**Slim digital wing servo for model gliders**

**Who needs it and why**
- Our customer supplies servo sets to a large model-aircraft manufacturer and renegotiates prices every year.
- New glider wings are too thin for ordinary servos. One servo lies flat in the wing and moves one control surface.

**Volume and price**
- 50,000 a year.
- Factory cost of at most €11, including lead and plug.

**Performance at 7.4 V**
- Stall torque 0.255 N m, working on a 10 mm horn.
- Holds 0.085 N m in steady flight.
- 60° in 0.07 s, unloaded.
- At least ±60° of travel. It must never turn past ±100°, even if the electronics fail.
- Free play at the horn of at most 2.5°.
- Stall current of at most 1.2 A.

**Size and mass**
- At most 31 mm from the lead side to the tip of the output.
- At most 11 g complete.

**Must fit**
- Tray cut-out of 23.8 × 8.3 mm. Fixing rows are 26.5 mm apart, each with a 2.0 mm middle hole and two 1.6 mm holes at 5.0 mm pitch.
- The tabs' upper face lies 6.2 mm below the top of the body.
- Output axis midway across the cut-out, 7.55 mm inside the nearer fixing row.
- Horns with 15 teeth on 3.9 mm, held by an M2 screw.
- Receiver supply of 6.0 to 7.4 V, with a 1,000 to 2,000 µs command pulse.
- Receiver pins 0.64 mm square at 2.54 mm pitch, up to 130 mm away.

**Environment**
- Dust and dry grass. No immersion.

**Our shop**
- We make small moulded and machined drives and assemble them by hand.
- Our finest gear cutter is module 0.3.
- We cannot finish holes of 1 mm or less after hardening.

# The design

## What an 8.3 mm slot leaves

The body is 23.5 × 8.0 mm. Two 0.05 mm labels make it 8.1 mm, which leaves 0.1 mm a side in the tray. Everything round has to pass between the broad walls, so motor and output bearing are limited to 7 mm and wheels to 6.7 mm. The walls beside them come down to about 0.4 mm.

The load case is stall: 0.255 N m, or 25.5 N on a 10 mm horn.

## The ratio has a narrow window

A 7 × 10 mm coreless motor is about the widest that stands upright in the body. It is rated at 1 mN m stall and 70,000 rpm on 8 V. At 7.4 V that is 0.925 mN m and 64,750 rpm.

- Torque: I estimate 67% efficiency through five greased stages. The ratio must exceed 0.255 / (0.000925 × 0.67) = 411.
- Speed: 0.07 s for 60° is 143 rpm. The ratio must stay below 64,750 / 143 = 453.

Stages of 7:43, three of 7:21 and one of 8:21 give 435:1.

## Main choices

| Question | Taken | Alternative | Why it loses |
|---|---|---|---|
| Train layout | Compound gears in turn on two pins; 12.3 mm from motor to output | All stages in a row | 20.7 mm of centres plus the end radii is 27.7 mm; the body has 23.5 |
| First stage | Module 0.15, moulded | 7:21 in steel at module 0.3 | 213:1 gives only 0.13 N m; a sixth stage gives 638:1 and 609°/s, against 857 |
| Case | Nylon, about 2.4 g | Aluminium | 2.4 × 2.70/1.13 = 5.7 g takes the servo past 11 g |
| Case joints | Across the output axis | Two shells split along the broad faces | Every gear centre would depend on two mouldings |
| Upper output support | Ball bearing | Bush | 104 N × 0.1 × 1.5 mm = 16 N mm, 6% of stall torque |
| Lower output support | Bronze bush | Second ball bearing | Bush friction costs about 1%; the price aim rules out the second bearing |
| Position sensor | Potentiometer on the output | Magnet and sensor chip | No wiper wear, but a dearer sensor; the price aim decides |

## Teeth: steel where the force is

The last mesh carries 0.255 N m / 3.15 mm = 81 N on 1.9 mm of shared face. That is 81 / (1.9 × 0.3) = 142 MPa before the tooth-form factor, which raises it. No plastic bears this, so the four later stages are steel at module 0.3.

The motor's mesh carries 0.925 / 0.525 = 1.8 N. On 0.8 mm of face that is 15 MPa before the form factor; whether damp nylon bears repeated stall must be worked out. Moulding gives the fine teeth that our cutter cannot.

A seven-tooth pinion would be undercut at a 25° pressure angle without a profile shift of about 0.38. The steel ones have 0.4 and the motor pinion 0.5. Their wheels give the shift back, so the centres stay standard.

A hob cannot run out against a wheel. Each steel pinion is therefore toothed from its lower end up to a thin thrust face, and the lower end is reduced in diameter to key into a broached or moulded wheel.

## Two pins of different size

At stall the fourth gear takes 81 N from the output wheel and about 33 N from the third pinion. Both push the same way, and with the separating forces they load the long pin with about 116 N.

The pin spans 5.45 mm between deck and cover. Taken as simply supported, it sees about 103 N mm. At 0.965 mm diameter that is 1,170 MPa, below the 1,700 MPa or so at which hardened bearing steel yields, and 390 MPa in steady flight. A 0.77 mm pin would see 2,300 MPa. The short pin carries far less and is 0.77 mm.

The pins are pressed into the deck. Their tips stand in brass sockets in the top cover, which spread the load over the nylon.

## Holding and stopping the output

The 3 × 7 × 2 mm bearing sits close above the output wheel. Levers from the middle of the bush give:

- from the teeth: 89 N × 6.2 / 8.45 = 65 N
- from the horn, at the spline's tip: 25.5 N × 12.85 / 8.45 = 39 N

The sum is 104 N against a static rating of 112 N.

The bearing is trapped between the spline's shoulder and the wheel's hub. Only the wheel's press fit keeps the shaft in when a horn is pulled off. Its 0.01 mm can fall to nothing within js7 and JS7, so the fit must be tightened.

A lug under the output wheel runs in a track in the bush's head and stops at ±80°. Commanded travel ends at ±70°. Stops at ±90° would thin the bronze lip behind them to 0.5 mm, and stall would take it to about 400 MPa, near its yield. Stall against a stop puts 0.255 N m / 1.5 mm = 170 N on the lug, about 155 MPa in shear and 720 MPa in bending at its root, near the yield of the steel's core. The flat on the bush's head reaches 2.5 mm into the deck and passes the torque to it at a mean of about 23 MPa, with twice that at the edge. At 1.5 mm deep it would be 38 MPa and 76 MPa.

## Pieces and how they are made

| Pieces | Material | Process | What it asks of the shape |
|---|---|---|---|
| Three case parts | PA6, unfilled to fill thin walls | Injection moulded | 0.5° draft; coring along the output axis |
| Motor pinion; first wheel | PA6; acetal | Injection moulded | Solid pinion teeth over a bored hub; sunk gates in the wheel |
| Second wheel | 42CrMo4 | Turned, broached, hobbed | Bore open at both ends |
| Third, fourth and output wheels | 16MnCr5 | As above, case-hardened; the lug is milled | The same |
| Four pinions | 16MnCr5 | Turned, hobbed, case-hardened, stub ground | Teeth that run on through the stub |
| Output shaft | 42CrMo4, nickel-plated | Cold-headed, turned, hobbed, milled; the spline's module, under 3.9 / 15 = 0.26, needs a finer hob than our 0.3 | Diameters that fall from horn to sensor |
| Bush; pin sockets | Phosphor bronze; brass C360 | Turned; bush also milled | Simple bores |
| Board; labels | FR4; PET | Etched and populated; die-cut | Corner notches for the screw posts |

Motor, potentiometer, bearing, pins, screws and plug are bought.

One mould half cores the motor's pilot hole and both pin holes in the deck. The mesh then needs no setting at assembly.

## Board, lead and heat

The 0.6 mm board lies under the motor and potentiometer, whose pins are soldered straight into it. It carries the controller, a four-transistor bridge and a 3.3 V regulator. Three 0.9 mm wires leave through a slot in a bevel, which gives them room to turn toward the end. Adhesive relieves their joints.

Holding a third of stall takes about 0.34 A, so the winding makes 0.34² × 7.2 = 0.83 W in a closed plastic case. There is no heat sensor. A horn at rest has no gear friction to overcome, so in a steady hold the firmware, not in the model yet, must drop to what the load alone asks: 85 / 435 = 0.195 mN m, which takes 0.22 A and makes 0.22² × 7.2 = 0.35 W. After a second of stall it must drop to the same 0.22 A. A load above 0.085 N m may then push the horn back; the buyer must still be asked whether it may.

## Assembly and service

1. Press pins and bush into the deck.
2. Stack the four greased gears, then fit the output with its bearing and wheel.
3. Lower the top cover. Two tongues guide it before pins and bearing enter.
4. Press the potentiometer in from below, with the spline supported.
5. Solder motor and lead to the board on the bench, with the lead already through the bottom cover. Push motor and board in, with glue on the motor to keep it from turning, and solder the potentiometer.
6. Put the adhesive on the lead's joints, close the bottom, drive four 20 mm screws from the top, test, and apply the labels.

For service, the labels and screws come off and the top cover lifts to expose the gears. The motor is glued in and soldered to the board, so an electrical fault means a new servo.

## Check against the brief

| Target | Verdict |
|---|---|
| Tray, tabs and output position | Met: 23.5 × 8.1 mm through the cut-out |
| 31 mm high | Met: 27.7 mm, including the lead's bend |
| 11 g | Met: the pieces and wires add up to about 9.9 g |
| 0.255 N m stall | To be tested: 0.27 N m at the assumed efficiency |
| 0.085 N m held | Probably missed at 0.34 A: strong enough, but heat probably limits it to minutes; at the 0.22 A to which the firmware is to drop, the winding's temperature must be measured over a whole flight |
| 60° in 0.07 s | Probably missed from rest: 0.067 s at full speed, plus 9 ms or more to spin up the 0.3 g rotor, before gear drag; it needs a more powerful motor |
| ±60° travel | Met: ±70° |
| Never past ±100° | Not assured: stops at ±80°, but stall takes the bronze behind the stop to about 230 MPa and the nylon round the bush to 46 MPa at the edge, about where damp PA6 yields; lug, lip and the deck's flat must be strengthened for a knock at full speed, then tested |
| 2.5° play | Not assured: estimated at 2°, but pinion bores at their +0.02 mm limit add about 0.7°; they must be sorted closer, then tested |
| 1.2 A | Met: 7.4 / 7.2 = 1.03 A, plus 10 mA for control |
| Horn, supply and plug | Met: 15 teeth on 3.9 mm, M2; 6 to 7.4 V; 0.64 mm sockets at 2.54 mm; the lead is 150 mm for 130 mm |
| Command pulse | To be tested with the firmware |
| Dust and grass | To be tested: joints are stepped only in part, labels cover most of the seams on the broad sides, and the wire slot and bearing are open; the slot must be filled and the bearing shielded first |
| €11 | Not costed: quotes and assembly times for 50,000 a year are needed; the single ball bearing, potentiometer and moulded parts serve it |

Weak spots, still open:

- The bearing has 7% in hand. Stall on a horn shorter than about 8.3 mm, or against a stop, can exceed its rating, so a higher-rated one must be found.
- The bronze lip behind each stop is 1.2 mm high and 0.75 to 1.6 mm thick. Stall bends it with 170 N × 0.7 mm, about 230 MPa, but a knock at full speed loads it harder and may still bend it for good.
- The first stage is plastic, so this is not an all-metal train.
- The pins' press in the deck is only 0.02 mm, within the moulding's scatter. A loose pin stays shut in, but it adds play; the holes need a closer limit or adhesive.
- The pinions' bores cannot be corrected after hardening, so they must be gauged.

design.py (build123d, millimetres) builds the pieces and their assembly, and ends with product, the parts list, where each made piece names the folder of its shop programs. Its other words: bodies: what moves as one, the first standing still; joins: how the copies of a body hold; joints: a tree, each at 0 in the pose drawn; couples: gears, screws, belts and cables; cables: drawn only; order: each copy with the way it comes from, and how far; show: about six seconds of the product at work; part_of: the larger machine; in_place: wound, tied or threaded where it sits; yearly: how many are made in a year; spec: the ratings, loads, sizes and flows of such a product; drives: what moves each axis; tools: tool points with their payload; tolerances: datums, sizes and fits that matter, by piece. Part 1 of 2:

FILE: design.py
"""Slim high-voltage digital wing servo with metal gears.

Case pieces: X along the body toward the lead, Y through the thickness, Z from the bottom up along the output.
Round pieces stand on Z = 0. The servo lies on a broad face, as it does in a wing.
"""

from collections import namedtuple
from math import acos, copysign, cos, pi, radians, sin, tan

from build123d import *


# Body
LENGTH, THICK, HEIGHT = 23.5, 8, 24
CORNER_R, TOP_EDGE_R = 0.7, 0.15
LOWER_SEAM, UPPER_SEAM = 6.8, 15.5
SEAM_BREAK = 0.1
DRAFT, SPIGOT_DRAFT = 0.5, 5
FULL_WALL, WALL = 1.2, 0.8  # where there is room, and beside deck and board
RIB, INNER_R = 0.7, 0.3
PLAY, FLOAT = 0.06, 0.15  # a side in the stepped rims, and endwise between two mouldings
LEAD_IN, SMALL_CHAMFER = 0.15, 0.1
GATE_D, GATE_DEPTH, GATE_PIP_D = 1.5, 0.2, 0.8
TOP_GATE_X = -1

# Mounting tabs, for a tray cut-out of 23.8 x 8.3
TAB_SPAN, TAB_Z, TAB_T, TAB_R = 29.3, 16.8, 1, 0.8
TAB_ROWS, TAB_PITCH = 26.5, 5
TAB_MIDDLE_D, TAB_OUTER_D, TAB_EDGE_R = 2, 1.6, 0.2

# Bevel and wire slot
BEVEL_RUN, BEVEL_RISE, BOTTOM_EDGE_R = 3.6, 1.5, 0.4
SLOT_X, SLOT_L, SLOT_W = 9.3, 3.5, 1.5
FLOOR = 0.9

# Case screws
SCREW_X, SCREW_Y = 10.5, 2.75
SCREW_HEAD_D, SCREW_HEAD_H = 2.2, 0.9
CROSS_L, CROSS_W, CROSS_DEPTH = 1.4, 0.3, 0.7
RECESS_R, RECESS_DEPTH = 1.2, 1.6
SCREW_D, SCREW_L, SCREW_PITCH, SCREW_PLAIN_L = 1.2, 20, 0.35, 5
SCREW_CLEAR_D, SCREW_PILOT_D, PILOT_FLOOR_Z, POST_R = 1.35, 1, 1.85, 1.3

# Labels
LABEL_L, LABEL_H, LABEL_R, LABEL_T, LABEL_Z = 20.4, 20.2, 1.4, 0.05, 11.6

# Gear train, 435:1. Each pinion is shifted out as far as its wheel is shifted in; contact ratios are 1.22 to 1.26
# The four loaded stages are steel, at the finest hob's module 0.3; the motor's stage is finer, and so is moulded
Gear = namedtuple("Gear", "module teeth shift tip_d backlash dedendum", defaults=(1.25,))
PRESSURE_ANGLE = 25
MOTOR_PINION, FAST_WHEEL = Gear(0.15, 7, 0.5, 1.45, 0.01, 1.45), Gear(0.15, 43, -0.5, 6.64, 0.02)
SMALL_PINION, LAST_PINION = Gear(0.3, 7, 0.4, 2.86, 0.005), Gear(0.3, 8, 0.4, 3.18, 0.005)
OUTPUT_WHEEL = Gear(0.3, 21, -0.4, 6.7, 0.01)
FREE_WHEEL = OUTPUT_WHEEL._replace(backlash=0.025)  # early in the train, where play hardly reaches the horn
WHEELS = {1: FAST_WHEEL, 2: FREE_WHEEL, 3: FREE_WHEEL, 4: OUTPUT_WHEEL}
PINIONS = {1: SMALL_PINION, 2: SMALL_PINION, 3: SMALL_PINION, 4: LAST_PINION}
FACE, OUTPUT_FACE = {1: 0.8, 2: 0.5, 3: 0.7, 4: 1.1}, 2
STUB_D = {SMALL_PINION: 2.2, LAST_PINION: 2.5}  # the pinion's teeth, turned down where they key into the wheel
WHEEL_PILOT_D = {SMALL_PINION: 1.75, LAST_PINION: 2.05}
THRUST_D, THRUST_H = 1.5, 0.1  # the round end on which a pinion bears
PRESS, PLASTIC_PRESS = 0.01, 0.04  # on the diameter: in steel, and of teeth, knurls and housings in plastic
WHEEL_GAP, END_PLAY, TIP_ROOM, EDGE = 0.3, 0.05, 0.12, 0.05
SHORT_PIN_BORE, LONG_PIN_BORE = 0.8, 1  # the long pin carries the last mesh, and is the thicker
PINION_BORE = {1: SHORT_PIN_BORE, 2: LONG_PIN_BORE, 3: SHORT_PIN_BORE, 4: LONG_PIN_BORE}
PIN_L, PIN_Z, PIN_PRESS = {1: 7.5, 2: 10}, {1: 13.45, 2: 13.05}, 0.02  # the pins are shut in between deck and cover
PIN_PLAY = {1: 0.03, 2: 0.035}  # it comes off the ground pins; the long pin has room to bow in its pinion
PIN_D = {n: PINION_BORE[n] - play for n, play in PIN_PLAY.items()}
WHEEL_GATES, WHEEL_GATE_R, GATE_POCKET_D, GATE_POCKET_DEPTH = 3, 2.1, 1.2, 0.25  # under the moulded wheel


def centres(a, b):
    return a.module * (a.teeth + b.teeth) / 2


def root_d(gear):
    return gear.module * (gear.teeth + 2 * (gear.shift - gear.dedendum))


OUTPUT_X = 5.7
PIN_B_X = OUTPUT_X - centres(PINIONS[4], OUTPUT_WHEEL)
PIN_A_X = PIN_B_X - centres(PINIONS[3], WHEELS[4])
MOTOR_X = PIN_A_X - centres(MOTOR_PINION, WHEELS[1])
GEAR_X = {1: PIN_A_X, 2: PIN_B_X, 3: PIN_A_X, 4: PIN_B_X}

# Heights in the gear room
DECK_UNDER, DECK_Z, PAD_H = 13.8, 15.9, 0.1
BEARING_LIP = 0.6
CEILING = HEIGHT - BEARING_LIP
BEARING_BORE, BEARING_D, BEARING_W, BEARING_SHOULDER_D = 3, 7, 2, 6.1  # 618/3, open
BEARING_Z = CEILING - BEARING_W
HUB_D, HUB_H = 4, 0.2
OUTPUT_WHEEL_Z = BEARING_Z - HUB_H - OUTPUT_FACE
LEVEL = {n: OUTPUT_WHEEL_Z - sum(FACE[k] + WHEEL_GAP for k in FACE if k >= n) for n in FACE}
WELL_Z, PLINTH_Z = LEVEL[1] - WHEEL_GAP, LEVEL[2] - WHEEL_GAP
SOCKET_Z = {1: OUTPUT_WHEEL_Z, 2: BEARING_Z - PAD_H}  # the long pin's socket holds its gears off the bearing
PINION_TOP = {**{n: LEVEL[n + 2] - END_PLAY for n in SOCKET_Z}, **{n + 2: z - FLOAT + END_PLAY for n, z in SOCKET_Z.items()}}
PINION_L = {n: PINION_TOP[n] - LEVEL[n] for n in FACE}
SOCKET_D, SOCKET_L, SOCKET_BOSS_D, SOCKET_GAP_W = 1.6, 1.9, 3.4, 1

# Output: the 15-tooth, 3.9 mm horn spline of 8 mm wing servos, tapped M2
SPLINE_D, SPLINE_ROOT_D, SPLINE_TEETH = 3.9, 3.15, 15
SPLINE_GROOVE_W = 0.6  # with the round root that the hob leaves
SPLINE_TOP, SPLINE_CHAMFER, OUTPUT_HOLE_D = 26.8, 0.2, 4.1
HORN_THREAD_D, HORN_THREAD_PITCH, HORN_SINK_D = 2, 0.4, 2.3
HORN_R = 10  # where the rated load acts
HORN_THREAD_DEPTH, HORN_DRILL_D, HORN_DRILL_DEPTH = 3.6, 1.6, 4.4
SEAT_D, SEAT_FLAT, SHANK_D = 2.8, 1, 1.8
TAIL_D, TAIL_Z, TAIL_FLAT, TAIL_FLAT_L = 1.53, 9.2, 0.48, 2.7  # tight in the potentiometer's D-hole

# End stops: a lug under the output wheel runs in a track in the lower bush's head, whose flat keys it in the deck
TRAVEL, STOP_ANGLE = 70, 80  # degrees each way: by command, and to the stops, which leaves a thick lip behind them
LUG_W, LUG_H, LUG_FROM, LUG_TO = 1, 1.2, 1.15, 2.35
STOP_GAP, TRACK_R, TRACK_CORNER_R = 0.2, 2.5, 0.6
BUSH_D, BUSH_L, BUSH_BORE = 3.2, 0.8, 1.55
BUSH_HEAD_D, BUSH_FLAT, BUSH_KEY_DEPTH, BUSH_SLOT_W = 6.2, 1.7, 2.5, SHANK_D + 0.2
BUSH_HEAD_Z, BUSH_TOP = UPPER_SEAM - BUSH_KEY_DEPTH, OUTPUT_WHEEL_Z - STOP_GAP
BUSH_Z, BUSH_HEAD_H, BUSH_RELIEF_H = BUSH_HEAD_Z - BUSH_L, BUSH_TOP - BUSH_HEAD_Z, BUSH_TOP - PLINTH_Z
BUSH_RELIEF_R = WHEELS[2].tip_d / 2 + TIP_ROOM

# Motor and potentiometer
MOTOR_Z, MOTOR_D, MOTOR_L, MOTOR_NOSE_D, MOTOR_NOSE_H = 13, 7, 10, 2.2, 0.5
MOTOR_SHAFT_D, MOTOR_PIN_D, MOTOR_PIN_L, MOTOR_PIN_PITCH = 0.6, 0.45, 1.2, 3.6
MOTOR_END_CAP, WINDING_D, WINDING_L = 1.5, 5.6, 7.3
UNIT_GAP = 0.02  # between the fixed and the turning part of a bought unit
MOTOR_PINION_Z = MOTOR_Z + MOTOR_NOSE_H + END_PLAY
MOTOR_HUB_D, MOTOR_HUB_H, MOTOR_HUB_DEPTH, MOTOR_PINION_FACE = 1.8, 1.15, 0.9, 1.15  # only the hub is bored; the teeth are solid
POT_Z, POT_L, POT_W, POT_H, POT_R = 8.2, 6.5, 5.2, 3.5, 0.6
POT_ROTOR_D, POT_WIPER_D, POT_WIPER_H = 2.6, 4, 1.5
POT_HOLE_D, POT_HOLE_FLAT = 1.5, 0.45
POT_PIN_D, POT_PIN_L, POT_PIN_PITCH, POT_PIN_Y = 0.4, 6.5, 1.4, 1.95
BOSS_Z = POT_Z + POT_H

# Middle case
RIM_W, RIM_H, RIM_FROM_MOTOR = 0.55, 0.6, 2.7
COLLAR_H, GLUE_GAP, PILOT_PLAY, POT_GRIP = 6.5, 0.02, 0.01, 2
WELL_D, NOTCH_FROM, NOTCH_TO, PLINTH_L = 3, PIN_A_X - 2.6, OUTPUT_X + 2.2, 4
TONGUE_X, TONGUE_H, TONGUE_LEAD = 9.6, 3.2, 0.3
LEG_X, LEG_Y, LEG_L, LEG_W = 0.2, 2.75, 1.2, 0.65

# Control board
BOARD_Z, BOARD_T, BOARD_W, BOARD_FROM, BOARD_TO = 2.3, 0.6, 6.1, -9, 9.8
BOARD_NOTCH_R = POST_R + 0.1
LEDGE_IN = 2.55
LEAD_PADS = [(8.75, y) for y in (-1.15, 0, 1.15)]  # ground, supply, signal
POT_PADS = [(OUTPUT_X + k * POT_PIN_PITCH, POT_PIN_Y) for k in (1, 0, -1)]  # ground, wiper, 3.3 V
MOTOR_PADS = [(MOTOR_X - 1.2, y * MOTOR_PIN_PITCH / 2) for y in (-1, 1)]
WIRE_HOLE_D, PIN_HOLE_D = 0.55, 0.7
RELIEF_L, RELIEF_W, RELIEF_H = 4, 1.7, 0.6

# Lead, 150 long, and its JR-pattern plug for 0.64 mm square pins at 2.54 mm
WIRE_D, WIRE_PITCH = 0.9, 0.95
COIL_X, COIL_Y, COIL_R, COIL_PITCH, COIL_TURNS = 30, 1, 2.7, 6.5, 6
PLUG_L, PLUG_W, PLUG_T, PLUG_PITCH = 14, 7.9, 2.6, 2.54
PLUG_NOSE, PLUG_WINDOW, PLUG_LATCH, PLUG_KEY = 3.6, 2, 2.6, 0.6
PLUG_STEP, PLUG_GROOVE = 0.15, 0.3
PLUG_WAY, PLUG_FRONT_WALL, PLUG_MOUTH, PLUG_SLIT, PLUG_CHAMFER = 1.8, 0.7, 1.5, 0.25, 0.3
CONTACT_L, CONTACT_W, CONTACT_PIN, CRIMP_D = 11.5, 1.6, 0.64, 1.3
PLUG_X, PLUG_Y = 41, 28

UP = (Align.CENTER, Align.CENTER, Align.MIN)
DOWN = (Align.CENTER, Align.CENTER, Align.MAX)
SIDES = (-1, 1)
SCREWS = [(sx * SCREW_X, sy * SCREW_Y) for sx in SIDES for sy in SIDES]


def level(z):
    return Plane.XY.offset(z)


def polar(r, angle):
    return r * cos(angle), r * sin(angle)


def half_tooth(gear, r):
    """Half the angle that an involute tooth takes up at radius r."""
    pressure = radians(PRESSURE_ANGLE)
    pitch_r = gear.module * gear.teeth / 2
    thickness = gear.module * (pi / 2 + 2 * gear.shift * tan(pressure)) - gear.backlash
    roll = acos(min(1, pitch_r * cos(pressure) / r))
    return thickness / (2 * pitch_r) + tan(pressure) - pressure - tan(roll) + roll


def flank_radii(gear, inner_d=None):
    """Where a flank is plotted: from the root, closely along the involute, to the tip."""
    low, high = (inner_d or root_d(gear)) / 2, gear.tip_d / 2
    start = max(low, gear.module * gear.teeth / 2 * cos(radians(PRESSURE_ANGLE)))
    return [low] * (start > low) + [start + (high - start) * (k / 5) ** 1.5 for k in range(6)]


def gear_outline(gear, inner_d=None):
    """The section of a spur gear, with a tooth on +X."""
    radii, step = flank_radii(gear, inner_d), 2 * pi / gear.teeth
    low, high = radii[0], radii[-1]
    with BuildSketch() as section:
        with BuildLine():
            for k in range(gear.teeth):
                rising = [polar(r, k * step - half_tooth(gear, r)) for r in radii]
                falling = [polar(r, k * step + half_tooth(gear, r)) for r in reversed(radii)]
                Spline(rising)
                ThreePointArc(rising[-1], polar(high, k * step), falling[0])
                Spline(falling)
                ThreePointArc(falling[-1], polar(low, (k + 0.5) * step), polar(low, (k + 1) * step - half_tooth(gear, low)))
        make_face()
    return section.sketch


def keyed_bore(n):
    """The teeth of pinion n as its wheel's bore has them: tight on the stub's diameter."""
    return PINIONS[n]._replace(tip_d=STUB_D[PINIONS[n]] - (PLASTIC_PRESS if WHEELS[n] == FAST_WHEEL else PRESS), backlash=0)


def d_shape(d, flat):
    """A circle with a flat at that X."""
    with BuildSketch() as shape:
        Circle(d / 2)
        with Locations((flat + copysign(d / 2, flat), 0)):
            Rectangle(d, d, mode=Mode.SUBTRACT)
    return shape.sketch


def room_outline(wall, post_r):
    """The inside of a case piece, between its four corner posts."""
    with BuildSketch() as room:
        Rectangle(LENGTH - 2 * wall, THICK - 2 * wall)
        with Locations(*[(x * LENGTH / 2, y * THICK / 2) for x in SIDES for y in SIDES]):
            RectangleRounded(LENGTH - 2 * (SCREW_X - post_r), THICK - 2 * (SCREW_Y - post_r), post_r, mode=Mode.SUBTRACT)
    return room.sketch


def drafted_room(wall, post_r, mouth, end, draft=DRAFT):
    """The same as a solid, narrowing from the height of its mouth to that of its end."""
    gain = abs(end - mouth) * tan(radians(draft))
    with BuildPart() as room:
        for z, inset in ((mouth, 0), (end, gain)):
            with BuildSketch(level(z)):
                add(room_outline(wall + inset, post_r + inset))
        loft(ruled=True)
    return room.part


def lead_in(d, z, way, places, size=LEAD_IN):
    """Chamfers the mouths of holes that run from height z up (way 1) or down (-1)."""
    with BuildPart() as cones:
        with Locations(*[(x, y, z) for x, y in places]):
            if way > 0:
                Cone(d / 2 + size, d / 2, size, align=UP)
            else:
                Cone(d / 2, d / 2 + size, size, align=DOWN)
    return cones.part


def make_top_cover():
    seat_z, rebate_z, roof_z = HEIGHT - RECESS_DEPTH, DECK_Z + FLOAT, HEIGHT - FULL_WALL
    with BuildPart() as cover:
        # Tabs with their upper edges rounded, skirt and drafted cap
        with BuildSketch(level(TAB_Z)):
            RectangleRounded(TAB_SPAN, THICK, TAB_R)
            with GridLocations(TAB_ROWS, 0, 2, 1):
                Circle(TAB_MIDDLE_D / 2, mode=Mode.SUBTRACT)
            with GridLocations(TAB_ROWS, TAB_PITCH, 2, 2):
                Circle(TAB_OUTER_D / 2, mode=Mode.SUBTRACT)
        extrude(amount=TAB_T)
        fillet(cover.faces().sort_by(Axis.Z)[-1].outer_wire().edges(), TAB_EDGE_R)
        with BuildSketch(level(UPPER_SEAM)):
            RectangleRounded(LENGTH, THICK, CORNER_R)
        extrude(amount=TAB_Z + TAB_T - UPPER_SEAM)
        with BuildSketch(level(TAB_Z + TAB_T)):
            RectangleRounded(LENGTH, THICK, CORNER_R)
        extrude(amount=HEIGHT - TAB_Z - TAB_T, taper=DRAFT)
        fillet(cover.faces().sort_by(Axis.Z)[-1].edges(), TOP_EDGE_R)

        # Corner recesses for the screw heads, and the gate's dimple
        with BuildSketch(level(seat_z)):
            with Locations(*[(x * LENGTH / 2, y * THICK / 2) for x in SIDES for y in SIDES]):
                RectangleRounded(LENGTH - 2 * (SCREW_X - RECESS_R), THICK - 2 * (SCREW_Y - RECESS_R), RECESS_R)
        extrude(amount=RECESS_DEPTH, mode=Mode.SUBTRACT)
        with Locations((TOP_GATE_X, 0, HEIGHT)):
            Cone(GATE_D / 2 - GATE_DEPTH, GATE_D / 2, GATE_DEPTH, align=DOWN, mode=Mode.SUBTRACT)
            Cylinder(GATE_PIP_D / 2, GATE_DEPTH, align=DOWN)

        # Rebate for the deck, and the gear room with its walls relieved beside the wheels
        add(drafted_room(WALL, POST_R, UPPER_SEAM, rebate_z), mode=Mode.SUBTRACT)
        add(drafted_room(FULL_WALL, POST_R + EDGE, rebate_z, seat_z - WALL), mode=Mode.SUBTRACT)
        with BuildSketch(level(seat_z - WALL)):
            add(room_outline(FULL_WALL + 2 * EDGE, RECESS_R + WALL))
        extrude(amount=roof_z - seat_z + WALL, mode=Mode.SUBTRACT)
        fillet(cover.edges().filter_by_position(Axis.Z, roof_z - EDGE, roof_z + EDGE).filter_by(lambda e: e.bounding_box().size.Z < EDGE), INNER_R)
        wheel_room = OUTPUT_WHEEL.tip_d / 2 + TIP_ROOM
        for x, radius, top in ((PIN_A_X, wheel_room, LEVEL[4] + END_PLAY), (PIN_B_X, wheel_room, OUTPUT_WHEEL_Z + END_PLAY), (OUTPUT_X, BEARING_D / 2 + PILOT_PLAY, BEARING_Z)):
            with BuildSketch(level(top)):
                with Locations((x, 0)):
                    Circle(radius)
            extrude(amount=UPPER_SEAM - top, taper=-DRAFT, mode=Mode.SUBTRACT)

        # Bearing ring and the bosses of the two pin sockets, tied to the far wall by a rib
        with BuildSketch(level(roof_z)):
            with Locations((OUTPUT_X, 0)):
                Circle(BEARING_D / 2 + WALL)
            Rectangle(LENGTH, THICK - 2 * WALL, mode=Mode.INTERSECT)
            with Locations((PIN_B_X, 0)):
                Circle(SOCKET_BOSS_D / 2)
                Rectangle(PIN_B_X + LENGTH / 2 - WALL, RIB, align=(Align.MAX, Align.CENTER))
        extrude(amount=BEARING_Z - roof_z)
        with Locations((PIN_A_X, 0, OUTPUT_WHEEL_Z)):
            Cone(SOCKET_BOSS_D / 2 - END_PLAY, SOCKET_BOSS_D / 2, roof_z - OUTPUT_WHEEL_Z, align=UP)
        for n, mouth in ((1, OUTPUT_WHEEL_Z), (2, BEARING_Z)):
            with Locations((GEAR_X[n], 0, SOCKET_Z[n])):
                Cylinder((SOCKET_D - PLASTIC_PRESS) / 2, SOCKET_L, align=UP, mode=Mode.SUBTRACT)
            add(lead_in(SOCKET_D - PLASTIC_PRESS, mouth, 1, [(GEAR_X[n], 0)], SMALL_CHAMFER), mode=Mode.SUBTRACT)

        # Seat of the 618/3 bearing, whose shoulder touches the outer ring only
        # It opens into the long pin's socket on the side from which the teeth push that away
        with Locations((OUTPUT_X, 0, BEARING_Z)):
            Cylinder((BEARING_D - PRESS) / 2, BEARING_W, align=UP, mode=Mode.SUBTRACT)
            Cylinder(BEARING_SHOULDER_D / 2, BEARING_W + END_PLAY, align=UP, mode=Mode.SUBTRACT)
            Cylinder(OUTPUT_HOLE_D / 2, HEIGHT - BEARING_Z, align=UP, mode=Mode.SUBTRACT)
        with Locations((PIN_B_X, 0, SOCKET_Z[2])):
            Box(SOCKET_D, SOCKET_GAP_W, SOCKET_L, align=(Align.MIN, Align.CENTER, Align.MIN), mode=Mode.SUBTRACT)
        with Locations((OUTPUT_X, 0, BEARING_Z)):
            Cone(BEARING_D / 2 + PILOT_PLAY, (BEARING_D - PRESS) / 2, LEAD_IN, align=UP, mode=Mode.SUBTRACT)
        with Locations(*[(x, y, UPPER_SEAM) for x, y in SCREWS]):
            Cylinder(SCREW_CLEAR_D / 2, seat_z - UPPER_SEAM, align=UP, mode=Mode.SUBTRACT)
    return cover.part


def make_middle_case():
    rim_z = LOWER_SEAM - RIM_H
    with BuildPart() as case:
        with BuildSketch(level(LOWER_SEAM)):
            RectangleRounded(LENGTH, THICK, CORNER_R)
        extrude(amount=UPPER_SEAM - LOWER_SEAM, taper=DRAFT)
        chamfer(case.faces().sort_by(Axis.Z)[0].edges(), SEAM_BREAK)

        # The deck is a spigot for the top cover; the lower rim enters the bottom cover
        add(drafted_room(WALL + PLAY, POST_R + PLAY, UPPER_SEAM, DECK_Z, draft=SPIGOT_DRAFT))
        with BuildSketch(level(LOWER_SEAM)):
            add(rim_outline(PLAY))
        extrude(amount=-RIM_H)

        # Two tongues enter the top cover between its posts, and line it up before pins and bearing meet it
        with BuildPart(mode=Mode.PRIVATE) as tongues:
            add(drafted_room(FULL_WALL + PILOT_PLAY, POST_R + EDGE + PILOT_PLAY, DECK_Z, DECK_Z + TONGUE_H))
            with BuildSketch(level(DECK_Z)):
                Rectangle(2 * TONGUE_X, THICK)
            extrude(amount=TONGUE_H, taper=-DRAFT, mode=Mode.SUBTRACT)
            with BuildSketch(level(DECK_Z + TONGUE_H)):
                Rectangle(LENGTH - 2 * (FULL_WALL + TONGUE_LEAD), 2 * (SCREW_Y - POST_R - TONGUE_LEAD))
            extrude(amount=-TONGUE_H, taper=-30, mode=Mode.INTERSECT)
        add(tongues.part)

        # Room under the deck, and the motor's seat
        add(drafted_room(FULL_WALL, POST_R, rim_z, DECK_UNDER), mode=Mode.SUBTRACT)
        with BuildSketch(level(DECK_UNDER - COLLAR_H)):
            with Locations((MOTOR_X, 0)):
                Circle(MOTOR_D / 2 + WALL)
            Rectangle(LENGTH - FULL_WALL, THICK - FULL_WALL, mode=Mode.INTERSECT)
        extrude(amount=COLLAR_H, taper=-DRAFT)
        with BuildSketch(level(MOTOR_Z)):
            with Locations((MOTOR_X, 0)):
                Circle(MOTOR_D / 2 + GLUE_GAP)
        extrude(amount=rim_z - MOTOR_Z, taper=-DRAFT, mode=Mode.SUBTRACT)

        # Block for the bush and the long pin, with a pocket that grips the potentiometer
        with BuildSketch(level(BOSS_Z - POT_GRIP)):
            with Locations((OUTPUT_X, 0)):
                Rectangle(POT_L + 2 * WALL, THICK - 2 * WALL)
        extrude(amount=DECK_UNDER - BOSS_Z + POT_GRIP, taper=-DRAFT)
        with BuildSketch(level(DECK_UNDER)):
            with Locations(((PIN_B_X + OUTPUT_X) / 2, 0)):
                SlotCenterToCenter(OUTPUT_X - PIN_B_X, PIN_D[2] + 2 * WALL)
        extrude(amount=PIN_Z[2] - WALL - DECK_UNDER)
        with BuildSketch(level(BOSS_Z - POT_GRIP)):
            with Locations((OUTPUT_X, 0)):
                RectangleRounded(POT_L - PLASTIC_PRESS, POT_W - PLASTIC_PRESS, POT_R)
        extrude(amount=POT_GRIP, mode=Mode.SUBTRACT)
        with BuildSketch(level(BOSS_Z - POT_GRIP + LEAD_IN)):
            with Locations((OUTPUT_X, 0)):
                RectangleRounded(POT_L - PLASTIC_PRESS, POT_W - PLASTIC_PRESS, POT_R)
        extrude(amount=-LEAD_IN, taper=-45, mode=Mode.SUBTRACT)

        # Two legs hold the board down
        with BuildSketch(level(BOARD_Z + BOARD_T)):
            with Locations(*[(LEG_X, s * LEG_Y) for s in SIDES]):
                Rectangle(LEG_L, LEG_W)
        extrude(amount=DECK_UNDER - BOARD_Z - BOARD_T, taper=-DRAFT)

        # The spigot stops beside the wheels; plinth for the long pin, well for the motor's stage, thrust pads
        with Locations(((NOTCH_FROM + NOTCH_TO) / 2, 0, UPPER_SEAM)):
            Box(NOTCH_TO - NOTCH_FROM, THICK, DECK_Z - UPPER_SEAM, align=UP, mode=Mode.SUBTRACT)
        with BuildSketch(level(UPPER_SEAM)):
            with Locations((PIN_B_X, 0)):
                SlotOverall(PLINTH_L, PIN_D[2] + 2 * WALL, rotation=90)
        extrude(amount=PLINTH_Z - UPPER_SEAM)
        with BuildSketch(level(WELL_Z)):
            with Locations((PIN_A_X, 0)):
                Circle(WHEELS[1].tip_d / 2 + TIP_ROOM)
            with Locations((MOTOR_X, 0)):
                Circle(WELL_D / 2)
        extrude(amount=DECK_Z - WELL_Z, mode=Mode.SUBTRACT)
        with Locations((PIN_A_X, 0, WELL_Z), (PIN_B_X, 0, PLINTH_Z)):
            Cylinder(THRUST_D / 2, WHEEL_GAP, align=UP)

        # The pilot for the motor's nose and the holes for the pins are cores of one mould half, which sets the centres
        with Locations((MOTOR_X, 0, MOTOR_Z)):
            Cylinder((MOTOR_NOSE_D + PILOT_PLAY) / 2, WELL_Z - MOTOR_Z, align=UP, mode=Mode.SUBTRACT)
        for n, floor in PIN_Z.items():
            with Locations((GEAR_X[n], 0, floor)):
                Cylinder((PIN_D[n] - PIN_PRESS) / 2, LEVEL[n] - floor, align=UP, mode=Mode.SUBTRACT)
            add(lead_in(PIN_D[n] - PIN_PRESS, LEVEL[n], -1, [(GEAR_X[n], 0)], EDGE), mode=Mode.SUBTRACT)

        # D-pocket and seat for the bush, and holes for the screws
        with BuildSketch(level(BUSH_HEAD_Z)):
            with Locations((OUTPUT_X, 0)):
                add(d_shape(BUSH_HEAD_D + 2 * PILOT_PLAY, -BUSH_FLAT))
        extrude(amount=DECK_Z - BUSH_HEAD_Z, mode=Mode.SUBTRACT)
        with Locations((OUTPUT_X, 0, BUSH_HEAD_Z)):
            Cylinder((BUSH_D - PLASTIC_PRESS) / 2, BUSH_L + END_PLAY, align=DOWN, mode=Mode.SUBTRACT)
            Cylinder(SHANK_D / 2, BUSH_HEAD_Z - BOSS_Z, align=DOWN, mode=Mode.SUBTRACT)
        add(lead_in(BUSH_D - PLASTIC_PRESS, BUSH_HEAD_Z, -1, [(OUTPUT_X, 0)], SMALL_CHAMFER), mode=Mode.SUBTRACT)
        with Locations(*[(x, y, LOWER_SEAM) for x, y in SCREWS]):
            Cylinder(SCREW_CLEAR_D / 2, UPPER_SEAM - LOWER_SEAM, align=UP, mode=Mode.SUBTRACT)
    return case.part


def rim_outline(play):
    """The lower joint's step: along both sides from the motor to the posts, and across both ends."""
    start, end = MOTOR_X + RIM_FROM_MOTOR, SCREW_X - BOARD_NOTCH_R - 2 * EDGE
    with BuildSketch() as rim:
        Rectangle(LENGTH - 2 * (RIM_W + play), 2 * (SCREW_Y - POST_R - play))
        with Locations(((start + end) / 2, 0)):
            Rectangle(end - start - 2 * play, THICK - 2 * (RIM_W + play))
    return rim.sketch


def bevel_side(lift):
    """The body seen from a broad side, with its bottom and bevel raised by lift."""
    slope = BEVEL_RISE / BEVEL_RUN
    crease = LENGTH / 2 - BEVEL_RUN
    with BuildSketch(Plane.XZ) as side:
        Polygon((-LENGTH, lift), (crease, lift), (crease + 2 * BEVEL_RUN, lift + 2 * BEVEL_RUN * slope), (crease + 2 * BEVEL_RUN, HEIGHT), (-LENGTH, HEIGHT), align=None)
    return side.sketch


def make_bottom_cover():
    with BuildPart() as hollow:
        add(drafted_room(WALL, POST_R, LOWER_SEAM, 0))
        extrude(bevel_side(FLOOR), amount=THICK, both=True, mode=Mode.INTERSECT)
        with BuildSketch(level(LOWER_SEAM)):
            Rectangle(LENGTH - 2 * FULL_WALL, THICK)
        extrude(amount=-LOWER_SEAM, taper=DRAFT, mode=Mode.INTERSECT)

    with BuildPart() as cover:
        with BuildSketch(level(LOWER_SEAM)):
            RectangleRounded(LENGTH, THICK, CORNER_R)
        extrude(amount=-LOWER_SEAM - 1, taper=DRAFT)
        extrude(bevel_side(0), amount=THICK, both=True, mode=Mode.INTERSECT)
        low = [e for e in cover.edges() if e.bounding_box().max.Z < BEVEL_RISE + 0.1]
        crease = [e for e in low if abs(e.center().X - LENGTH / 2 + BEVEL_RUN) < 0.01]
        fillet([e for e in low if e not in crease], BOTTOM_EDGE_R)
        add(hollow.part, mode=Mode.SUBTRACT)

        # Wire slot and the gate's dimple
        with BuildSketch():
            with Locations((SLOT_X, 0)):
                SlotOverall(SLOT_L, SLOT_W, rotation=90)
        extrude(amount=BOARD_Z, mode=Mode.SUBTRACT)
        Cone(GATE_D / 2, GATE_D / 2 - GATE_DEPTH, GATE_DEPTH, align=UP, mode=Mode.SUBTRACT)
        Cylinder(GATE_PIP_D / 2, GATE_DEPTH, align=UP)

        # Rebate for the rim, seat that backs the motor, ledges for the board, pilots for the screws
        with BuildSketch(level(LOWER_SEAM)):
            add(rim_outline(0))
        extrude(amount=-RIM_H - FLOAT, mode=Mode.SUBTRACT)
        with BuildSketch(level(MOTOR_Z - MOTOR_L - END_PLAY)):
            with Locations((MOTOR_X, 0)):
                Circle(MOTOR_D / 2 + EDGE)
        extrude(amount=LOWER_SEAM, taper=-DRAFT, mode=Mode.SUBTRACT)
        with BuildSketch(level(BOARD_Z - FLOAT)):
            with Locations(*[(0, s * (LEDGE_IN + WALL / 2)) for s in SIDES]):
                Rectangle(2 * (SCREW_X - POST_R / 2), WALL)
        extrude(amount=FLOOR + FLOAT - BOARD_Z)
        fillet(cover.edges().filter_by(Axis.X).filter_by_position(Axis.Z, FLOOR - EDGE, FLOOR + EDGE), INNER_R)
        with Locations(*[(x, y, PILOT_FLOOR_Z) for x, y in SCREWS]):
            Cylinder(SCREW_PILOT_D / 2, LOWER_SEAM - PILOT_FLOOR_Z, align=UP, mode=Mode.SUBTRACT)
        add(lead_in(SCREW_PILOT_D, LOWER_SEAM, -1, SCREWS), mode=Mode.SUBTRACT)
    return cover.part


def make_label():
    with BuildPart() as label:
        with BuildSketch():
            RectangleRounded(LABEL_L, LABEL_H, LABEL_R)
        extrude(amount=LABEL_T)
    return label.part


def wheel(n):
    pilot = WHEEL_PILOT_D[PINIONS[n]]
    with BuildPart() as part:
        with BuildSketch():
            add(gear_outline(WHEELS[n]))
            add(gear_outline(keyed_bore(n), pilot), mode=Mode.SUBTRACT)
        extrude(amount=FACE[n])
        add(lead_in(pilot - EDGE, FACE[n], -1, [(0, 0)], LEAD_IN), mode=Mode.SUBTRACT)
    return part.part


def pinion_profile(n):
    """Outside of the turned blank, as (diameter, z): lead-in, stub, teeth and thrust end."""
    stub, tip, teeth_end = STUB_D[PINIONS[n]], PINIONS[n].tip_d, PINION_L[n] - THRUST_H
    return [(THRUST_D, 0), (stub, LEAD_IN), (stub, FACE[n]), (tip, FACE[n]), (tip, teeth_end), (THRUST_D, teeth_end), (THRUST_D, PINION_L[n])]


def turned(profile):
    """Half section of a solid of revolution, from (diameter, z) along its outside."""
    with BuildSketch(Plane.XZ) as half:
        Polygon((0, profile[0][1]), *[(d / 2, z) for d, z in profile], (0, profile[-1][1]), align=None)
    return half.sketch


def pinion(n):
    with BuildPart() as part:
        with BuildSketch():
            add(gear_outline(PINIONS[n]._replace(tip_d=PINIONS[n].tip_d + 0.01)))
            Circle(PINION_BORE[n] / 2, mode=Mode.SUBTRACT)
        extrude(amount=PINION_L[n], both=True)
        revolve(turned(pinion_profile(n)), Axis.Z, mode=Mode.INTERSECT)
    return part.part


def make_wheel_1():
    """The moulded wheel, with a pocket round each gate that keeps its vestige off the deck."""
    with BuildPart() as part:
        add(wheel(1))
        with PolarLocations(WHEEL_GATE_R, WHEEL_GATES):
            Cone(GATE_POCKET_D / 2, GATE_POCKET_D / 2 - SMALL_CHAMFER, GATE_POCKET_DEPTH, align=UP, mode=Mode.SUBTRACT)
    return part.part


def make_wheel_2():
    return wheel(2)


def make_wheel_3():
    return wheel(3)


def make_wheel_4():
    return wheel(4)


def make_pinion_1():
    return pinion(1)


def make_pinion_2():
    return pinion(2)


def make_pinion_3():
    return pinion(3)


def make_pinion_4():
    return pinion(4)


def make_motor_pinion():
    with BuildPart() as part:
        Cylinder(MOTOR_HUB_D / 2, MOTOR_HUB_H, align=UP)
        with BuildSketch(level(MOTOR_HUB_H)):
            add(gear_outline(MOTOR_PINION))
        extrude(amount=MOTOR_PINION_FACE)
        Cylinder(MOTOR_SHAFT_D / 2, MOTOR_HUB_DEPTH, align=UP, mode=Mode.SUBTRACT)
        add(lead_in(MOTOR_SHAFT_D, 0, 1, [(0, 0)], EDGE), mode=Mode.SUBTRACT)
    return part.part


def make_output_wheel():
    with BuildPart() as part:
        with BuildSketch():
            add(gear_outline(OUTPUT_WHEEL))
        extrude(amount=OUTPUT_FACE)
        Cylinder(HUB_D / 2, OUTPUT_FACE + HUB_H, align=UP)

        # The stop lug, and the bore with its driving flat
        with BuildSketch():
            with Locations((LUG_TO - LUG_W / 2, 0)):
                Circle(LUG_W / 2)
                Rectangle(LUG_TO - LUG_W / 2 - LUG_FROM, LUG_W, align=(Align.MAX, Align.CENTER))
        extrude(amount=-LUG_H)
        extrude(d_shape(SEAT_D - PRESS, SEAT_FLAT), amount=OUTPUT_FACE + HUB_H, mode=Mode.SUBTRACT)
    return part.part


# Outside of the output shaft's blank, as (diameter, height in the servo)
SHAFT_PROFILE = [
    (TAIL_D - 2 * LEAD_IN, TAIL_Z), (TAIL_D, TAIL_Z + LEAD_IN), (TAIL_D, PLINTH_Z + END_PLAY),
    (SHANK_D, PLINTH_Z + END_PLAY), (SHANK_D, OUTPUT_WHEEL_Z),
    (SEAT_D - 2 * LEAD_IN, OUTPUT_WHEEL_Z), (SEAT_D, OUTPUT_WHEEL_Z + LEAD_IN), (SEAT_D, BEARING_Z),
    (BEARING_BORE, BEARING_Z + LEAD_IN), (BEARING_BORE, CEILING),
    (SPLINE_D, CEILING), (SPLINE_D, SPLINE_TOP - SPLINE_CHAMFER), (SPLINE_D - 2 * SPLINE_CHAMFER, SPLINE_TOP),
]
SHAFT_L = SPLINE_TOP - TAIL_Z


def make_output_shaft():
    with BuildPart() as shaft:
        revolve(turned([(d, z - TAIL_Z) for d, z in SHAFT_PROFILE]), Axis.Z)
        with BuildSketch(level(CEILING - TAIL_Z)):
            with PolarLocations(SPLINE_ROOT_D / 2 + SPLINE_GROOVE_W, SPLINE_TEETH):
                SlotOverall(2 * SPLINE_GROOVE_W, SPLINE_GROOVE_W)
        extrude(amount=SPLINE_TOP - CEILING, mode=Mode.SUBTRACT)

        # One flat drives the wheel, and one the potentiometer
        with Locations((SEAT_FLAT + SEAT_D / 2, 0)):
            Box(SEAT_D, SEAT_D, BEARING_Z - TAIL_Z, align=UP, mode=Mode.SUBTRACT)
        with Locations((TAIL_FLAT + TAIL_D / 2, 0)):
            Box(TAIL_D, TAIL_D, TAIL_FLAT_L, align=UP, mode=Mode.SUBTRACT)

        # M2 for the horn's screw
        with Locations((0, 0, SHAFT_L)):
            CounterSinkHole(HORN_THREAD_D / 2, HORN_SINK_D / 2, HORN_THREAD_DEPTH, 90)
            Hole(HORN_DRILL_D / 2, HORN_DRILL_DEPTH)
        with Locations((0, 0, SHAFT_L - HORN_DRILL_DEPTH)):
            Cone(0, HORN_DRILL_D / 2, HORN_DRILL_D / 2 / tan(radians(70)), align=DOWN, mode=Mode.SUBTRACT)
    return shaft.part


BUSH_PROFILE = [
    (BUSH_D - 2 * LEAD_IN, 0), (BUSH_D, LEAD_IN), (BUSH_D, BUSH_L),
    (BUSH_HEAD_D - 2 * LEAD_IN, BUSH_L), (BUSH_HEAD_D, BUSH_L + LEAD_IN), (BUSH_HEAD_D, BUSH_L + BUSH_HEAD_H),
]


def make_bush():
    top = BUSH_L + BUSH_HEAD_H
    with BuildSketch() as track:
        Circle(TRACK_R)
        for s in SIDES:
            with Locations(Rot(0, 0, s * STOP_ANGLE) * Pos(0, s * LUG_W / 2)):
                Rectangle(BUSH_HEAD_D, BUSH_HEAD_D, align=(Align.MIN, Align.MIN if s > 0 else Align.MAX), mode=Mode.SUBTRACT)
        fillet([v for v in track.vertices() if abs(v.Y) > LUG_FROM], TRACK_CORNER_R)

    with BuildPart() as bush:
        revolve(turned(BUSH_PROFILE), Axis.Z)
        Cylinder(BUSH_BORE / 2, top, align=UP, mode=Mode.SUBTRACT)
        extrude(d_shape(BUSH_HEAD_D + 1, -BUSH_FLAT), amount=top, mode=Mode.INTERSECT)

        # The head is open toward the wheels; its slot runs clear of the shank, and backs it when a stop is loaded
        with BuildSketch(level(top)):
            with Locations((PIN_B_X - OUTPUT_X, 0)):
                Circle(BUSH_RELIEF_R)
            with Locations((-BUSH_D / 2, 0)):
                SlotCenterToCenter(BUSH_D, BUSH_SLOT_W)
        extrude(amount=-BUSH_RELIEF_H, mode=Mode.SUBTRACT)
        with BuildSketch(level(top)):
            add(track.sketch)
        extrude(amount=-LUG_H, mode=Mode.SUBTRACT)
    return bush.part


def pin_socket(bore):
    """The pin enters from below, by the countersink."""
    with BuildPart() as socket:
        Cylinder(SOCKET_D / 2, SOCKET_L, align=UP)
        chamfer(socket.edges().filter_by(GeomType.CIRCLE).sort_by(Axis.Z)[-1], LEAD_IN)
        Cylinder(bore / 2, SOCKET_L, align=UP, mode=Mode.SUBTRACT)
        add(lead_in(bore, 0, 1, [(0, 0)]), mode=Mode.SUBTRACT)
    return socket.part


def make_pin_socket():
    return pin_socket(SHORT_PIN_BORE)


def make_long_pin_socket():
    return pin_socket(LONG_PIN_BORE)


def board_outline():
    with BuildSketch() as outline:
        with Locations(((BOARD_FROM + BOARD_TO) / 2, 0)):
            Rectangle(BOARD_TO - BOARD_FROM, BOARD_W)
        with Locations(*[(SCREW_X, s * SCREW_Y) for s in SIDES]):
            Circle(BOARD_NOTCH_R, mode=Mode.SUBTRACT)
    return outline.sketch


def make_board():
    with BuildPart() as board:
        with BuildSketch():
            add(board_outline())
            with Locations(*LEAD_PADS):
                Circle(WIRE_HOLE_D / 2, mode=Mode.SUBTRACT)
            with Locations(*MOTOR_PADS, *POT_PADS):
                Circle(PIN_HOLE_D / 2, mode=Mode.SUBTRACT)
        extrude(amount=BOARD_T)
    return board.part


# Bought parts


def make_motor():
    """Can, end cap and solder pins; the front face lies on Z = 0."""
    with BuildPart() as motor:
        Cylinder(MOTOR_D / 2, MOTOR_L, align=DOWN)
        chamfer(motor.edges().filter_by(GeomType.CIRCLE), LEAD_IN)
        Cylinder(MOTOR_NOSE_D / 2, MOTOR_NOSE_H, align=UP)
        chamfer(motor.edges().sort_by(Axis.Z)[-1], SMALL_CHAMFER)
        with Locations(*[(x - MOTOR_X, y, -MOTOR_L) for x, y in MOTOR_PADS]):
            Cylinder(MOTOR_PIN_D / 2, MOTOR_PIN_L, align=DOWN)
        with Locations((0, 0, MOTOR_NOSE_H)):
            Cylinder(MOTOR_SHAFT_D / 2 + UNIT_GAP, MOTOR_L, align=DOWN, mode=Mode.SUBTRACT)
        with Locations((0, 0, MOTOR_END_CAP - MOTOR_L - TIP_ROOM)):
            Cylinder(WINDING_D / 2 + TIP_ROOM, WINDING_L + 2 * TIP_ROOM, align=UP, mode=Mode.SUBTRACT)
    return motor.part


def make_motor_rotor():
    """Shaft with its knurled end, and ironless winding."""
    with BuildPart() as rotor:
        with Locations((0, 0, MOTOR_PINION_Z - MOTOR_Z)):
            Cylinder(MOTOR_SHAFT_D / 2, MOTOR_L, align=DOWN)
            Cylinder((MOTOR_SHAFT_D + PLASTIC_PRESS) / 2, MOTOR_HUB_DEPTH, align=UP)
        with Locations((0, 0, MOTOR_END_CAP - MOTOR_L)):
            Cylinder(WINDING_D / 2, WINDING_L, align=UP)
    return rotor.part


def make_potentiometer():
    with BuildPart() as pot:
        with BuildSketch():
            RectangleRounded(POT_L, POT_W, POT_R)
            Circle(POT_ROTOR_D / 2 + UNIT_GAP, mode=Mode.SUBTRACT)
        extrude(amount=POT_H)
        with Locations((0, 0, POT_H / 2)):
            Cylinder(POT_WIPER_D / 2 + TIP_ROOM, POT_WIPER_H + 2 * UNIT_GAP, mode=Mode.SUBTRACT)
        with Locations(*[(x - OUTPUT_X, y) for x, y in POT_PADS]):
            Cylinder(POT_PIN_D / 2, POT_PIN_L, align=DOWN)
    return pot.part


def make_pot_rotor():
    with BuildPart() as rotor:
        Cylinder(POT_ROTOR_D / 2, POT_H - PAD_H, align=UP)
        with Locations((0, 0, POT_H / 2)):
            Cylinder(POT_WIPER_D / 2, POT_WIPER_H)
        extrude(d_shape(POT_HOLE_D, POT_HOLE_FLAT), amount=POT_H, mode=Mode.SUBTRACT)
        add(lead_in(2 * POT_HOLE_FLAT, POT_H - PAD_H, -1, [(0, 0)], POT_HOLE_FLAT), mode=Mode.SUBTRACT)
    return rotor.part


def ring(bore, outside):
    with BuildPart() as part:
        with BuildSketch():
            Circle(outside / 2)
            Circle(bore / 2, mode=Mode.SUBTRACT)
        extrude(amount=BEARING_W)
        chamfer(part.edges().filter_by(GeomType.CIRCLE), SMALL_CHAMFER)
    return part.part


def make_bearing_outer():
    return ring((BEARING_BORE + BEARING_D) / 2 + UNIT_GAP, BEARING_D)


def make_bearing_inner():
    return ring(BEARING_BORE, (BEARING_BORE + BEARING_D) / 2 - UNIT_GAP)


def dowel(d, length):
    with BuildPart() as pin:
        Cylinder(d / 2, length, align=UP)
        chamfer(pin.edges().filter_by(GeomType.CIRCLE), SMALL_CHAMFER)
    return pin.part


def make_short_pin():
    return dowel(PIN_D[1], PIN_L[1])


def make_long_pin():
    return dowel(PIN_D[2], PIN_L[2])


def make_screw():
    with BuildPart() as screw:
        Cylinder(SCREW_HEAD_D / 2, SCREW_HEAD_H, align=UP)
        fillet(screw.edges().sort_by(Axis.Z)[-1], SCREW_HEAD_H / 2)
        Cylinder(SCREW_D / 2, SCREW_L, align=DOWN)
        chamfer(screw.edges().sort_by(Axis.Z)[0], LEAD_IN)
        for plane in (Plane.XZ, Plane.YZ):
            with BuildSketch(plane):
                with Locations((0, SCREW_HEAD_H - CROSS_DEPTH / 2)):
                    Trapezoid(CROSS_L, CROSS_DEPTH, 60, rotation=180)
            extrude(amount=CROSS_W / 2, both=True, mode=Mode.SUBTRACT)
    return screw.part


def make_strain_relief():
    """The dab of adhesive round the lead's three wires, where they enter the board."""
    with BuildPart() as dab:
        with BuildSketch():
            SlotOverall(RELIEF_L, RELIEF_W, rotation=90)
        extrude(amount=-RELIEF_H)
        fillet(dab.faces().sort_by(Axis.Z)[0].edges(), INNER_R)
        with Locations(*[(0, y) for _, y in LEAD_PADS]):
            Cylinder(WIRE_PITCH / 2, RELIEF_H, align=DOWN, mode=Mode.SUBTRACT)
    return dab.part


def make_plug():
    """Three-way housing, from its mouth at X = 0 back to the wires, with the latches on top."""
    ways = [k * PLUG_PITCH for k in (-1, 0, 1)]
    latch_root = PLUG_NOSE + PLUG_WINDOW + PLUG_LATCH
    with BuildPart() as plug:
        Box(PLUG_L, PLUG_W, PLUG_T, align=(Align.MIN, Align.CENTER, Align.MIN))
        with BuildSketch(Plane.YZ):
            with Locations(*[(s * PLUG_W / 2, 0) for s in SIDES]):
                RegularPolygon(PLUG_KEY, 4)
        extrude(amount=latch_root + PLUG_KEY, mode=Mode.SUBTRACT)
        with Locations(*[(0, s * PLUG_W / 2, 0) for s in SIDES]):
            Box(PLUG_NOSE, 2 * PLUG_STEP, PLUG_T, align=(Align.MIN, Align.CENTER, Align.MIN), mode=Mode.SUBTRACT)
        chamfer(plug.edges().group_by(Axis.X)[0].sort_by(Axis.Z)[-1], PLUG_CHAMFER)
        with BuildSketch(Plane.YZ.offset(PLUG_FRONT_WALL)):
            with Locations(*[(y, PLUG_T / 2) for y in ways]):
                Rectangle(PLUG_WAY, PLUG_WAY)
        extrude(amount=PLUG_L, mode=Mode.SUBTRACT)
        with BuildSketch(Plane.YZ):
            with Locations(*[(y, PLUG_T / 2) for y in ways]):
                Rectangle(PLUG_MOUTH, PLUG_MOUTH)
        extrude(amount=PLUG_FRONT_WALL, taper=25, mode=Mode.SUBTRACT)
        with BuildSketch(level(PLUG_T)):
            with Locations(*[(PLUG_NOSE + PLUG_WINDOW / 2, y) for y in ways]):
                Rectangle(PLUG_WINDOW, PLUG_WAY)
            with Locations(*[(latch_root - PLUG_LATCH / 2, y + s * (PLUG_WAY - PLUG_SLIT) / 2) for y in ways for s in SIDES]):
                Rectangle(PLUG_LATCH, PLUG_SLIT)
        extrude(amount=-PLUG_T / 2, mode=Mode.SUBTRACT)

        # A shallow groove joins the windows, and another the slits on each side of a dividing wall
        with BuildSketch(level(PLUG_T)):
            with Locations((PLUG_NOSE + PLUG_WINDOW / 2, 0)):
                Rectangle(PLUG_WINDOW, 2 * PLUG_PITCH)
            with Locations(*[(latch_root - PLUG_SLIT / 2, s * PLUG_PITCH / 2) for s in SIDES]):
                Rectangle(PLUG_SLIT, PLUG_PITCH - PLUG_WAY + PLUG_SLIT)
        extrude(amount=-PLUG_GROOVE, mode=Mode.SUBTRACT)
    return plug.part


def make_contact():
    """Crimp socket: a box for the pin and a barrel round the wire."""
    box_l = PLUG_NOSE + PLUG_WINDOW - PLUG_FRONT_WALL
    with BuildPart() as contact:
        with BuildSketch(Plane.YZ):
            Rectangle(CONTACT_W, PLUG_WAY)
            Rectangle(CONTACT_PIN, CONTACT_PIN, mode=Mode.SUBTRACT)
        extrude(amount=box_l)
        with BuildSketch(Plane.YZ.offset(box_l)):
            Circle(CRIMP_D / 2)
            Circle(WIRE_D / 2, mode=Mode.SUBTRACT)
        extrude(amount=CONTACT_L - box_l)
    return contact.part


# The servo's place: on its lower label, with the bottom toward -Y
LIE = Pos(0, 0, THICK / 2 + LABEL_T) * Rot(-90, 0, 0)
PLUG_PLACE = Pos(PLUG_X, PLUG_Y - PLUG_L, 0) * Rot(0, 0, 90)


def at(x, y, z):
    """A point of the servo, as it lies."""
    return [round(v, 3) for v in (LIE * Pos(x, y, z)).position]

def in_mesh(gear, angle, mate, toward):
    """The angle at which mate, which lies in the direction toward, meshes with gear."""
    return (toward + 180 + (180 - gear.teeth * (angle - toward)) / mate.teeth) % (360 / mate.teeth)


PHASE = {4: in_mesh(OUTPUT_WHEEL, 0, PINIONS[4], 180)}
for n in (3, 2, 1):
    PHASE[n] = in_mesh(WHEELS[n + 1], PHASE[n + 1], PINIONS[n], 180 if GEAR_X[n] < GEAR_X[n + 1] else 0)
MOTOR_PHASE = in_mesh(WHEELS[1], PHASE[1], MOTOR_PINION, 180)


def lead_wire(k):
    """The way of one wire of the lead, from its pad to its contact; k is -1 for black, 0 for red and 1 for white."""
    x, y = LEAD_PADS[k + 1]
    bend, slant = 3 * WIRE_D, radians(45)
    way = [
        (at(x, y, BOARD_Z + BOARD_T), (0, -1, 0)),
        (at(x, y, BOARD_Z), (0, -1, 0)),
        (at(x + bend * (1 - cos(slant)), k * (WIRE_PITCH + 0.05), BOARD_Z - bend * sin(slant)), (1, -1, 0)),
        (at(x + bend, k * WIRE_PITCH + 0.2, BOARD_Z - bend), (1, 0, -0.1)),
        (at(TAB_SPAN / 2 + 1, k * (WIRE_PITCH + 0.1) + 0.5, BOARD_Z - bend), (1, 0, 0)),
        (at(COIL_X - 6, k * WIRE_PITCH * cos(slant) - 0.8, BOARD_Z - bend + k * WIRE_PITCH * sin(slant)), (1, 0.05, 0.25)),
    ]
    axis_z, rise = COIL_R + WIRE_D / 2, COIL_PITCH / (2 * pi)
    for step in range(6 * COIL_TURNS + 1):
        turn = step * pi / 3
        point = (COIL_X + COIL_R * sin(turn), COIL_Y + rise * turn + k * (WIRE_PITCH + 0.05), axis_z + COIL_R * cos(turn))
        way.append((point, (COIL_R * cos(turn), rise, -COIL_R * sin(turn))))
    spread = k * (WIRE_PITCH + 0.3) * cos(slant)
    way += [
        ((PLUG_X - 2.5 + spread, COIL_Y + COIL_TURNS * COIL_PITCH - 1.5 + spread, axis_z), (1, -1, -0.5)),
        ((PLUG_X + k * PLUG_PITCH, PLUG_Y + 1, PLUG_T / 2), (0, -1, 0)),
        ((PLUG_X + k * PLUG_PITCH, PLUG_Y - PLUG_L + PLUG_FRONT_WALL + CONTACT_L - 1, PLUG_T / 2), (0, -1, 0)),
    ]
    return [["case", [round(v, 2) for v in point], [round(v, 2) for v in heading]] for point, heading in way]


if __name__ == "__main__":
    gear_place = {n: LIE * Pos(GEAR_X[n], 0, LEVEL[n]) * Rot(0, 0, PHASE[n]) for n in LEVEL}
    screw, label, contact = make_screw(), make_label(), make_contact()
    assembly = Compound(children=[
        LIE * make_middle_case(),  # Middle case-1
        LIE * make_top_cover(),  # Top cover-1
        LIE * make_bottom_cover(),  # Bottom cover-1
        *[LIE * Pos(x, y, HEIGHT - RECESS_DEPTH) * screw for x, y in SCREWS],  # Case screw
        *[LIE * Pos(0, s * THICK / 2, LABEL_Z) * Rot(-s * 90, 0, 0) * label for s in SIDES],  # Label
        LIE * Pos(PIN_A_X, 0, PIN_Z[1]) * make_short_pin(),  # Short gear pin-1
        LIE * Pos(PIN_B_X, 0, PIN_Z[2]) * make_long_pin(),  # Long gear pin-1
        LIE * Pos(PIN_A_X, 0, SOCKET_Z[1]) * make_pin_socket(),  # Pin socket-1
        LIE * Pos(PIN_B_X, 0, SOCKET_Z[2]) * make_long_pin_socket(),  # Long pin socket-1
        LIE * Pos(MOTOR_X, 0, MOTOR_Z) * make_motor(),  # Motor-1
        LIE * Pos(MOTOR_X, 0, MOTOR_Z) * make_motor_rotor(),  # Motor rotor-1
        LIE * Pos(MOTOR_X, 0, MOTOR_PINION_Z) * Rot(0, 0, MOTOR_PHASE) * make_motor_pinion(),  # Motor pinion-1
        gear_place[1] * make_wheel_1(),  # First wheel-1
        gear_place[1] * make_pinion_1(),  # First pinion-1
        gear_place[2] * make_wheel_2(),  # Second wheel-1
        gear_place[2] * make_pinion_2(),  # Second pinion-1
        gear_place[3] * make_wheel_3(),  # Third wheel-1
        gear_place[3] * make_pinion_3(),  # Third pinion-1
        gear_place[4] * make_wheel_4(),  # Fourth wheel-1
        gear_place[4] * make_pinion_4(),  # Fourth pinion-1
        LIE * Pos(OUTPUT_X, 0, TAIL_Z) * make_output_shaft(),  # Output shaft-1
        LIE * Pos(OUTPUT_X, 0, OUTPUT_WHEEL_Z) * make_output_wheel(),  # Output wheel-1
        LIE * Pos(OUTPUT_X, 0, BEARING_Z) * make_bearing_outer(),  # Bearing outer ring-1
        LIE * Pos(OUTPUT_X, 0, BEARING_Z) * make_bearing_inner(),  # Bearing inner ring-1
        LIE * Pos(OUTPUT_X, 0, BUSH_Z) * make_bush(),  # Bush-1
        LIE * Pos(OUTPUT_X, 0, POT_Z) * make_potentiometer(),  # Potentiometer-1
        LIE * Pos(OUTPUT_X, 0, POT_Z) * make_pot_rotor(),  # Potentiometer rotor-1
        LIE * Pos(0, 0, BOARD_Z) * make_board(),  # Control board-1
        LIE * Pos(*LEAD_PADS[1], BOARD_Z) * make_strain_relief(),  # Strain relief-1
        PLUG_PLACE * make_plug(),  # Plug housing-1
        *[PLUG_PLACE * Pos(PLUG_FRONT_WALL, k * PLUG_PITCH, PLUG_T / 2) * contact for k in (-1, 0, 1)],  # Plug contact
    ])

CASE = {"material": "PA6", "finish": "#24272b plastic"}  # unfilled, to fill the thin walls beside motor and bearing
BRASS = {"material": "brass C360", "finish": "brass"}
BRONZE = {"material": "phosphor bronze", "finish": "bronze"}
HARD = {"material": "bearing steel 100Cr6", "finish": "steel"}
STEEL = {"material": "alloy steel 42CrMo4", "finish": "steel"}
GEAR_STEEL = {"material": "case-hardening steel 16MnCr5", "finish": "steel"}
MOTOR = "coreless DC motor 7 x 10, 8 V 7.2 ohm 1.9 W, 70000 rpm, 1 mN m at stall, with knurled shaft and solder pins"
POT = "hollow-shaft potentiometer 5 kohm linear 0.05 W, 240 deg, 6.5 x 5.2 x 3.5, D-hole 1.5, with long solder legs"
BEARING = "open ball bearing 618/3, 3 x 7 x 2, static rating 112 N"
PLUG = "JR servo plug, 8.4 V 3 A, 3 crimp sockets at 2.54 mm"
ORDINAL = {1: "First", 2: "Second", 3: "Third", 4: "Fourth"}
ABOVE, BELOW = [0, 1, 0], [0, -1, 0]

product = {
    "name": "Slim digital wing servo, 8 mm, 7.4 V, metal gears",
    "yearly": 50000,
    "part_of": "radio-controlled model aircraft",
